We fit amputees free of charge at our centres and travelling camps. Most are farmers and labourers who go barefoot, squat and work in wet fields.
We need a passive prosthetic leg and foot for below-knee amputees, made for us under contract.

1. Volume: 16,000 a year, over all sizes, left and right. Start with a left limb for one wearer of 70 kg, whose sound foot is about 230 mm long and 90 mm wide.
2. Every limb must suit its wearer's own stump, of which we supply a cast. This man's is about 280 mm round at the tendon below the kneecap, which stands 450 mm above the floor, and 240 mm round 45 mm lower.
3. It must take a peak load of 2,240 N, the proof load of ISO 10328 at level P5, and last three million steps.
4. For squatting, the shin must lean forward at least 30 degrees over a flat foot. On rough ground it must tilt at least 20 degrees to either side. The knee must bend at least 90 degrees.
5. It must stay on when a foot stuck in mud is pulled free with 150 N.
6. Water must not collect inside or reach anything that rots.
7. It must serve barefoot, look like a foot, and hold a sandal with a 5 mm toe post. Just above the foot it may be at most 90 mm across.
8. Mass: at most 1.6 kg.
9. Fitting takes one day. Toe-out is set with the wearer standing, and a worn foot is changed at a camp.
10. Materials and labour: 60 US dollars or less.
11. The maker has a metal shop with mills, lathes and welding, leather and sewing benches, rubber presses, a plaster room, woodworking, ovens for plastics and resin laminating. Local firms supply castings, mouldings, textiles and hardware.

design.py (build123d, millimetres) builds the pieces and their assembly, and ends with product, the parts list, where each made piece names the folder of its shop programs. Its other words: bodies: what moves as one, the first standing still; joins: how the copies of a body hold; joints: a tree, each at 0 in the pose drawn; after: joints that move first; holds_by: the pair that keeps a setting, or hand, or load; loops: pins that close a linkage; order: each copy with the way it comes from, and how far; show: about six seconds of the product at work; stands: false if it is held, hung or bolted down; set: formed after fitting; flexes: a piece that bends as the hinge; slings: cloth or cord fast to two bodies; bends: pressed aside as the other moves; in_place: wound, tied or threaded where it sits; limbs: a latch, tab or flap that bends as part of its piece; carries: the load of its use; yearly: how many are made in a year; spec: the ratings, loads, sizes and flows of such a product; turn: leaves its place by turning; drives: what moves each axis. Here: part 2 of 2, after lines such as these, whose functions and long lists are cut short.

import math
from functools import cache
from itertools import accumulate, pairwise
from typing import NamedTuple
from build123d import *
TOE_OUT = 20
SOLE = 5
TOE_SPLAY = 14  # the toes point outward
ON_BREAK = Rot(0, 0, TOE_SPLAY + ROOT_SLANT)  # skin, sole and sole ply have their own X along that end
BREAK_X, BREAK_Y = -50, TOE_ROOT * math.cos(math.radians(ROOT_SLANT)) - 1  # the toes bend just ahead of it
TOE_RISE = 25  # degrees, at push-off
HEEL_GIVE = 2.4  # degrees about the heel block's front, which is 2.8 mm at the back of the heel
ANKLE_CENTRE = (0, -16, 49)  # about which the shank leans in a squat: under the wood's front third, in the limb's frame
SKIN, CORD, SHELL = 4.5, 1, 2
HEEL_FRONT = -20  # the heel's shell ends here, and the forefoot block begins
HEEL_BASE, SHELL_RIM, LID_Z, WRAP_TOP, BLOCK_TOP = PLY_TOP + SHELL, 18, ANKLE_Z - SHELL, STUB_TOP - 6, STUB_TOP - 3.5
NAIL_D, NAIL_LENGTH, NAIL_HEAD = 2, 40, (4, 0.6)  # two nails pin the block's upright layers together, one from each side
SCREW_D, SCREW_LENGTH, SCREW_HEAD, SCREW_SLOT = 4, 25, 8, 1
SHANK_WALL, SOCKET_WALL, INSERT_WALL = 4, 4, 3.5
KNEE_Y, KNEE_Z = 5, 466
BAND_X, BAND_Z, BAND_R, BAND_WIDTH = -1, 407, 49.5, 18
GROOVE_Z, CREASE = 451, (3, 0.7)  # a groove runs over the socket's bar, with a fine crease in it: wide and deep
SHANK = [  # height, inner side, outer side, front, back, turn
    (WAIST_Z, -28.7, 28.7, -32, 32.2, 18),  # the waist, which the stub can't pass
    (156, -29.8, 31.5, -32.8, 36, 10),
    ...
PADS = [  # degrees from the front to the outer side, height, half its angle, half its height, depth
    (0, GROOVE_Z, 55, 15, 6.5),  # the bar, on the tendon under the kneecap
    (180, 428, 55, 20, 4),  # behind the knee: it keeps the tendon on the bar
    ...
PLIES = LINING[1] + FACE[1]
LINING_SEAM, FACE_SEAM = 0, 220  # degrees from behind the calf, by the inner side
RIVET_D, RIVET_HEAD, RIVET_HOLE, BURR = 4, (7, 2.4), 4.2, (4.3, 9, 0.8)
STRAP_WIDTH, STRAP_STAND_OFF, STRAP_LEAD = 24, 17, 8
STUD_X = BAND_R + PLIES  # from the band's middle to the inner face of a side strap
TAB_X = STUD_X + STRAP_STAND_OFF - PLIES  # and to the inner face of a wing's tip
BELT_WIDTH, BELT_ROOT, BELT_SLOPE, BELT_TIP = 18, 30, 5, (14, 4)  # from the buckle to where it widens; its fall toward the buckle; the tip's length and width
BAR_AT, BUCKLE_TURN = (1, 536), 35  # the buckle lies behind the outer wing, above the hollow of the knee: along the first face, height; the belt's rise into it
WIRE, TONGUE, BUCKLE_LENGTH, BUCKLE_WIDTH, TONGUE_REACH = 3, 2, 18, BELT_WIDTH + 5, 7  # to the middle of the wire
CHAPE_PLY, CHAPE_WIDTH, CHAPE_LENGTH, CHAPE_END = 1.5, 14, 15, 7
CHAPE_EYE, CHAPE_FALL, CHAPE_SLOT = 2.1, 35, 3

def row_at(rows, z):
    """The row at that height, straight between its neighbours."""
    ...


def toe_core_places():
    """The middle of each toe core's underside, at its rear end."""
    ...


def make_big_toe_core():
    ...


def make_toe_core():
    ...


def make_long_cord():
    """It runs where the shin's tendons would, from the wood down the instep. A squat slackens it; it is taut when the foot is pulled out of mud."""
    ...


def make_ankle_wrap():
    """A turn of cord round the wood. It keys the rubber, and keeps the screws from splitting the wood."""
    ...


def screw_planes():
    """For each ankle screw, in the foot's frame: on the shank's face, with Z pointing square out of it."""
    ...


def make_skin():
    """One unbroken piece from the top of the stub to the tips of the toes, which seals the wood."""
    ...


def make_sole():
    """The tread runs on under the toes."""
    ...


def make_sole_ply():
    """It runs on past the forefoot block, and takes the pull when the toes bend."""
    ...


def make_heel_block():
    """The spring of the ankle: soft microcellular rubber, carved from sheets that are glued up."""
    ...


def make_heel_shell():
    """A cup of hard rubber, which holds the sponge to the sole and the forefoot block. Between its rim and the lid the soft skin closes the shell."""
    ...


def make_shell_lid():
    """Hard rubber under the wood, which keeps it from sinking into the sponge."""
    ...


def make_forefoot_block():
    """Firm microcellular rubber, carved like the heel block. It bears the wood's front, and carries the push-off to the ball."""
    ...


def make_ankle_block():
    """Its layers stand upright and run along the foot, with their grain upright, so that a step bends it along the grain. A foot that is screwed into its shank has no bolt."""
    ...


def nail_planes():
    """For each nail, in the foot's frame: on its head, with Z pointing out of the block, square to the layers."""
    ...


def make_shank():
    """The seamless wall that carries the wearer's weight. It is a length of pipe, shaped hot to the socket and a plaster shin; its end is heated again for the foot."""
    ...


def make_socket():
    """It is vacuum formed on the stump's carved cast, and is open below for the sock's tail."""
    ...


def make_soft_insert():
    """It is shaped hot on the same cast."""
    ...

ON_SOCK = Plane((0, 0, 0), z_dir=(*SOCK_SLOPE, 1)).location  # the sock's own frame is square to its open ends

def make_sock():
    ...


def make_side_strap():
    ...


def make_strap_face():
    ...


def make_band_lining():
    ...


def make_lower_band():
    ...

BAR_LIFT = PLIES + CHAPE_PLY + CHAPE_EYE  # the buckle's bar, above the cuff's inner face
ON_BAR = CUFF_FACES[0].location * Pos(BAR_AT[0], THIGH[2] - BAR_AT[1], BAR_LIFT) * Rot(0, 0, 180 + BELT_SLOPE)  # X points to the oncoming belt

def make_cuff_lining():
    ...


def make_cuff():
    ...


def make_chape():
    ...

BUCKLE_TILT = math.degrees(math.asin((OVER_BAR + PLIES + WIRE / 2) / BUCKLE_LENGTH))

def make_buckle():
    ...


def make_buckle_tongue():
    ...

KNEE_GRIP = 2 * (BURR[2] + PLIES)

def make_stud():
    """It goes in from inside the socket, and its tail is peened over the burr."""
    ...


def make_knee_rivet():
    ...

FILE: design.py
def make_burr():
    bore, outside, thickness = BURR
    with BuildPart() as part:
        with BuildSketch():
            Circle(outside / 2)
            Circle(bore / 2, mode=Mode.SUBTRACT)
        extrude(amount=thickness)
    return part.part


def make_nail():
    r, (head_d, head) = NAIL_D / 2, NAIL_HEAD
    with BuildPart() as part:
        with BuildSketch(Plane.XZ):
            Polygon((0, 0), (0, -NAIL_LENGTH), (r, 3 * r - NAIL_LENGTH), (r, -head), (head_d / 2, -head), (head_d / 2, 0), align=None)
        revolve(axis=Axis.Z)
    return part.part


def make_ankle_screw():
    r, head = SCREW_D / 2, SCREW_HEAD / 2
    with BuildPart() as part:
        with BuildSketch(Plane.XZ):
            Polygon((0, 0), (0, -SCREW_LENGTH), (r, 1.2 * SCREW_D - SCREW_LENGTH), (r, r - head), (head, 0), align=None)
        revolve(axis=Axis.Z)
        Box(SCREW_HEAD, SCREW_SLOT, 2 * SCREW_SLOT, mode=Mode.SUBTRACT)
    return part.part


# ---- Places

ON_FOOT = Rot(0, 0, TOE_OUT)
ON_BAND = Pos(BAND_X, KNEE_Y, BAND_Z) * Rot(0, 0, 90)
SIDES = (-1, 1)  # inner, outer


def beside(side, x, z, up=1):
    """On one side of the knee, x from the band's middle, with Z pointing out and X up or down."""
    return Plane((BAND_X + side * x, KNEE_Y, z), x_dir=(0, 0, up), z_dir=(side, 0, 0)).location


if __name__ == "__main__":
    side_strap, strap_face, stud, knee_rivet, burr = make_side_strap(), make_strap_face(), make_stud(), make_knee_rivet(), make_burr()
    toe_core_, nail, screw = make_toe_core(), make_nail(), make_ankle_screw()
    strap_places = [beside(side, STUD_X, BAND_Z - STRAP_WIDTH / 2) for side in SIDES]
    burr_places = [
        *(beside(side, STUD_X + PLIES, BAND_Z) for side in SIDES),
        *(beside(side, x, KNEE_Z) for side in SIDES for x in (TAB_X - BURR[2], TAB_X + 2 * PLIES)),
    ]
    assembly = Compound(children=[
        ON_FOOT * ON_BREAK * make_skin(),  # Skin-1
        ON_FOOT * ON_BREAK * make_sole(),  # Sole-1
        ON_FOOT * ON_BREAK * Pos(0, 0, SOLE) * make_sole_ply(),  # Sole ply-1
        ON_FOOT * make_heel_block(),  # Heel block-1
        ON_FOOT * make_heel_shell(),  # Heel shell-1
        ON_FOOT * Pos(0, 0, LID_Z) * make_shell_lid(),  # Shell lid-1
        ON_FOOT * make_forefoot_block(),  # Forefoot block-1
        ON_FOOT * toe_core_places()[0] * make_big_toe_core(),  # Big toe core-1
        *[ON_FOOT * place * toe_core_ for place in toe_core_places()[1:]],  # Toe core
        ON_FOOT * make_long_cord(),  # Long cord-1
        ON_FOOT * make_ankle_wrap(),  # Ankle wrap-1
        ON_FOOT * make_ankle_block(),  # Ankle block-1
        *[ON_FOOT * plane.location * nail for plane in nail_planes()],  # Nail
        *[ON_FOOT * plane.location * screw for plane in screw_planes()],  # Ankle screw
        make_shank(),  # Shank-1
        make_socket(),  # Socket-1
        make_soft_insert(),  # Soft insert-1
        ON_SOCK * make_sock(),  # Sock-1
        ON_BAND * Rot(0, 0, LINING_SEAM) * make_band_lining(),  # Band lining-1
        ON_BAND * Rot(0, 0, FACE_SEAM) * make_lower_band(),  # Lower band-1
        *[place * side_strap for place in strap_places],  # Side strap
        *[place * strap_face for place in strap_places],  # Strap face
        *[beside(side, STUD_X + PLIES + BURR[2], BAND_Z) * stud for side in SIDES],  # Stud
        *[place * burr for place in burr_places],  # Burr
        *[beside(side, TAB_X + KNEE_GRIP - BURR[2], KNEE_Z) * knee_rivet for side in SIDES],  # Knee rivet
        make_cuff_lining(),  # Cuff lining-1
        make_cuff(),  # Cuff-1
        ON_BAR * Pos(WIRE / 2 - CHAPE_EYE - CHAPE_LENGTH, 0, PLIES - BAR_LIFT) * make_chape(),  # Chape-1
        ON_BAR * Rot(0, BUCKLE_TURN - BUCKLE_TILT, 0) * make_buckle(),  # Buckle-1
        ON_BAR * Rot(0, BUCKLE_TURN, 0) * make_buckle_tongue(),  # Buckle tongue-1
    ])


def made(name, material, finish, **more):
    return {name: {"folder": name.lower().replace(" ", "_"), "material": material, "finish": finish, **more}}


def copies(name, *numbers):
    return [f"{name}-{n}" for n in numbers]


BLACK, TAN, CORD_BLACK, HARD_RUBBER = "#222426 fabric", "#dcb995 fabric", "#3a3630 fabric", "#2b2b2b rubber"
TOE_CORES, ANKLE_SCREWS = ["Big toe core-1", *copies("Toe core", 1, 2, 3, 4)], copies("Ankle screw", 1, 2, 3, 4)
TOE_WAY = Vector(0, -1).rotate(Axis.Z, TOE_OUT + TOE_SPLAY)
STRAP_SWING, KNEE_SWING = [-3, 90], [-3, 100]  # forward until the cuff meets the brim, and back; in a deeper squat the straps swing and the cuff folds
# What bends at the toes, from above, and about what height: the tread about the ply, which keeps its length, and the soft toes about their own middle
TOE_PIECES = {"toes": ("Skin-1", 18), "toe ply": ("Sole ply-1", SOLE + CORD / 2), "toe tread": ("Sole-1", SOLE + CORD / 2)}
TOE_HINGE, HEEL_HINGE = Plane(ON_FOOT * ON_BREAK * Pos(BREAK_X, BREAK_Y)), Plane(ON_FOOT * Pos(0, HEEL_FRONT, SOLE))
PROOF_LOAD = 2240  # newtons: ISO 10328 at level P5, and over three times the weight of a 70 kg wearer who runs or jumps down
ON_TENDON_BAR = [BAND_X, row_at(SHANK, GROOVE_Z)[3] + SHANK_WALL + SOCKET_WALL + PADS[0][-1], GROOVE_Z]  # where the stump bears most
UP, DOWN, INWARD, OUTWARD = [0, 0, 1], [0, 0, -1], [-1, 0, 0], [1, 0, 0]


def put(names, way, travel):
    return {"put": names if isinstance(names, list) else [names], "from": list(way), "travel": travel}


product = {
    "name": "Jaipur limb, below the knee, left",
    "yearly": 16000,  # all sizes and both sides; each wearer's plaster gives his socket, his length and his alignment
    "pieces": {
        **made("Skin", "rubber NR", "#a8693f rubber"),
        **made("Sole", "rubber NR", "#98704f rubber"),
        **made("Sole ply", "fabric", CORD_BLACK),  # ply, long cord and wrap are rubberised nylon tyre cord
        **made("Heel shell", "rubber NR", HARD_RUBBER),
        **made("Shell lid", "rubber NR", HARD_RUBBER),
        **made("Heel block", "foam", "#d8d8d0 foam"),
        **made("Forefoot block", "foam", "#9a9088 foam"),
        **made("Big toe core", "foam", "#d8d8d0 foam"),
        **made("Toe core", "foam", "#d8d8d0 foam"),
        **made("Long cord", "fabric", CORD_BLACK),
        **made("Ankle wrap", "fabric", CORD_BLACK),
        **made("Ankle block", "plywood", "plywood"),
        **made("Shank", "HDPE", "#cf9d68 plastic", set=True),
        **made("Socket", "HDPE", "#e6d2b8 plastic"),
        **made("Soft insert", "foam", "#eee4d2 foam"),
        **made("Sock", "fabric", "#ebe0c6 fabric"),  # a knitted tube of polyester, which takes this shape only on its wearer
        **made("Band lining", "fabric", TAN),  # from here to the chape, coated polyester, which doesn't rot
        **made("Lower band", "fabric", BLACK),
        **made("Side strap", "fabric", TAN),
        **made("Strap face", "fabric", BLACK),
        **made("Cuff lining", "fabric", TAN),
        **made("Cuff", "fabric", BLACK),
        **made("Chape", "fabric", BLACK),
        "Nail": {"bought": "wire nail 2x40", "material": "mild steel S235", "finish": "zinc steel"},
        "Ankle screw": {"bought": "WOOD 4x25", "finish": "blackened steel"},
        "Stud": {"bought": "countersunk solid rivet BS 4620 4x20, 90 degree head", "material": "aluminium 5052-H32", "finish": "aluminium", "set": True},
        "Knee rivet": {"bought": f"RIVET 4x{KNEE_GRIP:g}", "finish": "aluminium"},
        "Burr": {"bought": "ISO7089 M4", "finish": "zinc steel"},
        "Buckle": {"bought": f"wire buckle for a {BELT_WIDTH} mm strap", "material": "mild steel S235", "finish": "nickel"},
        "Buckle tongue": {"bought": f"wire buckle for a {BELT_WIDTH} mm strap", "material": "mild steel S235", "finish": "nickel"},
    },
    "bodies": {
        "foot": ["Skin-1", "Sole-1", "Sole ply-1", "Heel block-1", "Heel shell-1", "Forefoot block-1", "Long cord-1", *TOE_CORES],
        "shank": ["Shell lid-1", "Ankle block-1", "Ankle wrap-1", *copies("Nail", 1, 2), *ANKLE_SCREWS, "Shank-1", "Socket-1", "Soft insert-1", "Sock-1", "Band lining-1", "Lower band-1", *copies("Stud", 1, 2), *copies("Burr", 1, 2)],
        "inner strap": ["Side strap-1", "Strap face-1"],
        "outer strap": ["Side strap-2", "Strap face-2"],
        "cuff": ["Cuff lining-1", "Cuff-1", "Chape-1", "Buckle-1", "Buckle tongue-1", *copies("Knee rivet", 1, 2), *copies("Burr", 3, 4, 5, 6)],
    },
    "joins": [
        # In the foot, glue is rubber cement that cures with the skin. The lid is cemented to both blocks as well
        *([*pair, "glue"] for pair in pairwise(["Sole-1", "Sole ply-1", "Heel shell-1", "Forefoot block-1", "Long cord-1", "Ankle block-1", "Shell lid-1"])),
        ["Ankle wrap-1", "Ankle block-1", "glue"],
        ["Forefoot block-1", "Sole ply-1", "glue"],
        ["Heel block-1", "Heel shell-1", "glue"],
        *(["Skin-1", inside, "overmould"] for inside in ("Sole-1", "Sole ply-1", "Heel shell-1", "Heel block-1", "Forefoot block-1", "Long cord-1", "Shell lid-1", "Ankle wrap-1", "Ankle block-1", *TOE_CORES)),
        ["Shank-1", "Socket-1", "press"],  # formed and cooled on it: the two are one double wall
        *([f"Stud-{n}", f"Burr-{n}", "stake"] for n in (1, 2)),
        ["Soft insert-1", "Socket-1", "rests"],
        ["Sock-1", "Soft insert-1", "rests"],
        ["Lower band-1", "Band lining-1", "sew"],
        *([f"Strap face-{n}", f"Side strap-{n}", "sew"] for n in (1, 2)),
        ["Cuff-1", "Cuff lining-1", "sew"],
        ["Chape-1", "Cuff-1", "sew"],
        ["Buckle-1", "Chape-1", "tie"],  # the chape is folded round the bar and stitched down, and the buckle swivels in it
    ],
    "joints": [
        # The ankle has no ball and no fixed centre: the heel block is squeezed and sheared inside the skin
        # tilt: supination and pronation; lean: dorsiflexion and plantarflexion; turn: outward and inward rotation of the foot
        {"name": "ankle", "type": "ball", "on": "foot", "moves": "shank", "at": list(ANKLE_CENTRE), "axis": UP, "range": {"tilt": [-22, 29], "lean": [-35, 15], "turn": [-8, 12]}, "flexes": "Skin-1"},
        # The straps swivel on their rivets, and go where the wearer's thigh takes the cuff; off the leg the cuff folds further
        {"name": "inner stud", "type": "hinge", "on": "shank", "moves": "inner strap", "at": [BAND_X - STUD_X, KNEE_Y, BAND_Z], "axis": INWARD, "range": STRAP_SWING, "holds_by": "load"},
        {"name": "outer stud", "type": "hinge", "on": "shank", "moves": "outer strap", "at": [BAND_X + STUD_X, KNEE_Y, BAND_Z], "axis": INWARD, "range": STRAP_SWING, "holds_by": "load"},
        {"name": "knee", "type": "hinge", "on": "inner strap", "moves": "cuff", "at": [BAND_X - TAB_X - PLIES, KNEE_Y, KNEE_Z], "axis": INWARD, "range": KNEE_SWING, "holds_by": "load"},
    ],
    "loops": [{"between": ["cuff", "outer strap"], "at": [BAND_X + TAB_X + PLIES, KNEE_Y, KNEE_Z], "axis": INWARD}],
    "limbs": [  # the heel gives all through its block, and the toes bend along their length
        {"name": "heel", "of": "Sole-1", "box": [[-90, (ON_BREAK.inverse() * Pos(0, HEEL_FRONT)).position.Y, -1], [90, 90, SOLE + 1]], "at": list(HEEL_HINGE.origin), "axis": list(HEEL_HINGE.x_dir), "range": [0, HEEL_GIVE]},
        *(
            {"name": name, "of": piece, "box": [[-150, -200, -1], [50, BREAK_Y, 40]], "at": list(TOE_HINGE.offset(z).origin), "axis": list(-TOE_HINGE.x_dir), "range": [0, TOE_RISE], "after": dict.fromkeys(list(TOE_PIECES)[:k], TOE_RISE), "with": [] if k else TOE_CORES}
            for k, (name, (piece, z)) in enumerate(TOE_PIECES.items())
        ),
    ],
    "bends": [["Skin-1", "Forefoot block-1"], ["Cuff lining-1", "Shank-1"], ["Cuff-1", "Shank-1"]],  # the toes' skin is pressed aside as they rise, and the cuff's fabric rides over the ears when the straps swing
    "slings": [["Sock-1", "shank", "cuff"], ["Long cord-1", "foot", "shank"]],  # the sock is only gripped, by socket and cuff
    "drives": [],  # the wearer moves every axis
    "order": [
        {"put": ["Heel shell-1"]},
        put("Heel block-1", UP, 20),
        put("Forefoot block-1", TOE_WAY, 20),
        put("Shell lid-1", UP, 10),
        {"group": "ankle block", "steps": [{"put": ["Ankle block-1"]}, *(put(f"Nail-{n}", plane.z_dir.rotate(Axis.Z, TOE_OUT), 45) for n, plane in enumerate(nail_planes(), 1))]},
        put("@ankle block", UP, 20),
        *({"put": [name], "in_place": "wound"} for name in ("Ankle wrap-1", "Long cord-1")),
        put("Sole ply-1", DOWN, 10),
        put(TOE_CORES, TOE_WAY, 20),
        put("Sole-1", DOWN, 10),
        put("Skin-1", UP, 140),  # raw sheet is wrapped on and cured in the die
        {"group": "cuff", "steps": [
            {"put": ["Cuff lining-1"]},
            {"put": ["Cuff-1"], "in_place": "wound"},  # face and lining are sewn while they lie flat
            {"put": ["Buckle-1", "Buckle tongue-1"], "in_place": "threaded"},
            {"put": ["Chape-1"], "in_place": "threaded"},
        ]},
        # The socket is full of plaster and stands on a plaster shin while the hot shank is drawn on to it; ears and groove are pressed home, and the ankle is gathered.
        {"group": "double wall", "steps": [{"put": ["Socket-1"]}, put("Shank-1", DOWN, 220)]},
        put("@double wall", UP, 90),  # its end is heated again and pushed on, and the foot is turned out with the wearer standing
        *(put(name, plane.z_dir.rotate(Axis.Z, TOE_OUT), 30) for name, plane in zip(ANKLE_SCREWS, screw_planes())),
        {"put": ["Band lining-1"], "in_place": "wound"},
        {"put": ["Lower band-1"], "in_place": "wound"},
        put("@cuff", UP, 70),
        *(put(f"{name}-{n}", [0, -1, 0], 40) for n in (1, 2) for name in ("Side strap", "Strap face", "Burr")),
        put("Stud-1", OUTWARD, 20),
        put("Stud-2", INWARD, 20),
        put(copies("Burr", 3, 4, 5, 6), [0, -1, 0], 30),
        put("Knee rivet-1", INWARD, 15),
        put("Knee rivet-2", OUTWARD, 15),
        put("Soft insert-1", UP, 250),
        {"put": ["Sock-1"], "in_place": "threaded"},
    ],
    "show": [
        {"move": {"ankle.lean": 12, "heel": HEEL_GIVE}, "seconds": 0.6},  # the heel strikes
        {"move": {"ankle.lean": -15, "heel": 0, "knee": 15}, "seconds": 0.8},  # the shank rolls over the foot
        {"move": {"ankle.lean": -20, **dict.fromkeys(TOE_PIECES, TOE_RISE), "knee": 35, "inner stud": 5}, "seconds": 0.5},  # the toes push off
        {"move": {"ankle.lean": -33, **dict.fromkeys(TOE_PIECES, 0), "knee": 96, "inner stud": 10}, "seconds": 0.9},  # a squat
        {"move": {"ankle.lean": 0, "knee": 0, "inner stud": 0}, "seconds": 0.9},
        {"move": {"ankle.tilt": 26}, "seconds": 0.6},  # rough ground
        {"move": {"ankle.tilt": -20}, "seconds": 0.8},
        {"move": {"ankle.tilt": 0, "ankle.turn": 12}, "seconds": 0.5},  # a turn on the spot
        {"move": {"ankle.turn": -8}, "seconds": 0.4},
        {"move": {"ankle.turn": 0}, "seconds": 0.3},
    ],
    "stands": False,  # it is strapped to its wearer
    "carries": [{"on": ["Socket-1"], "newtons": PROOF_LOAD}],  # a peak, on the bar, the pads and the flare under the knee, which the shank backs; ears and studs bear none of it
    "spec": {
        "grams": 1400,
        "loads": [
            {"on": "Socket-1", "newtons": PROOF_LOAD, "way": DOWN, "at": ON_TENDON_BAR},
            {"on": "Cuff-1", "newtons": 150, "way": UP},
        ],
    },
}
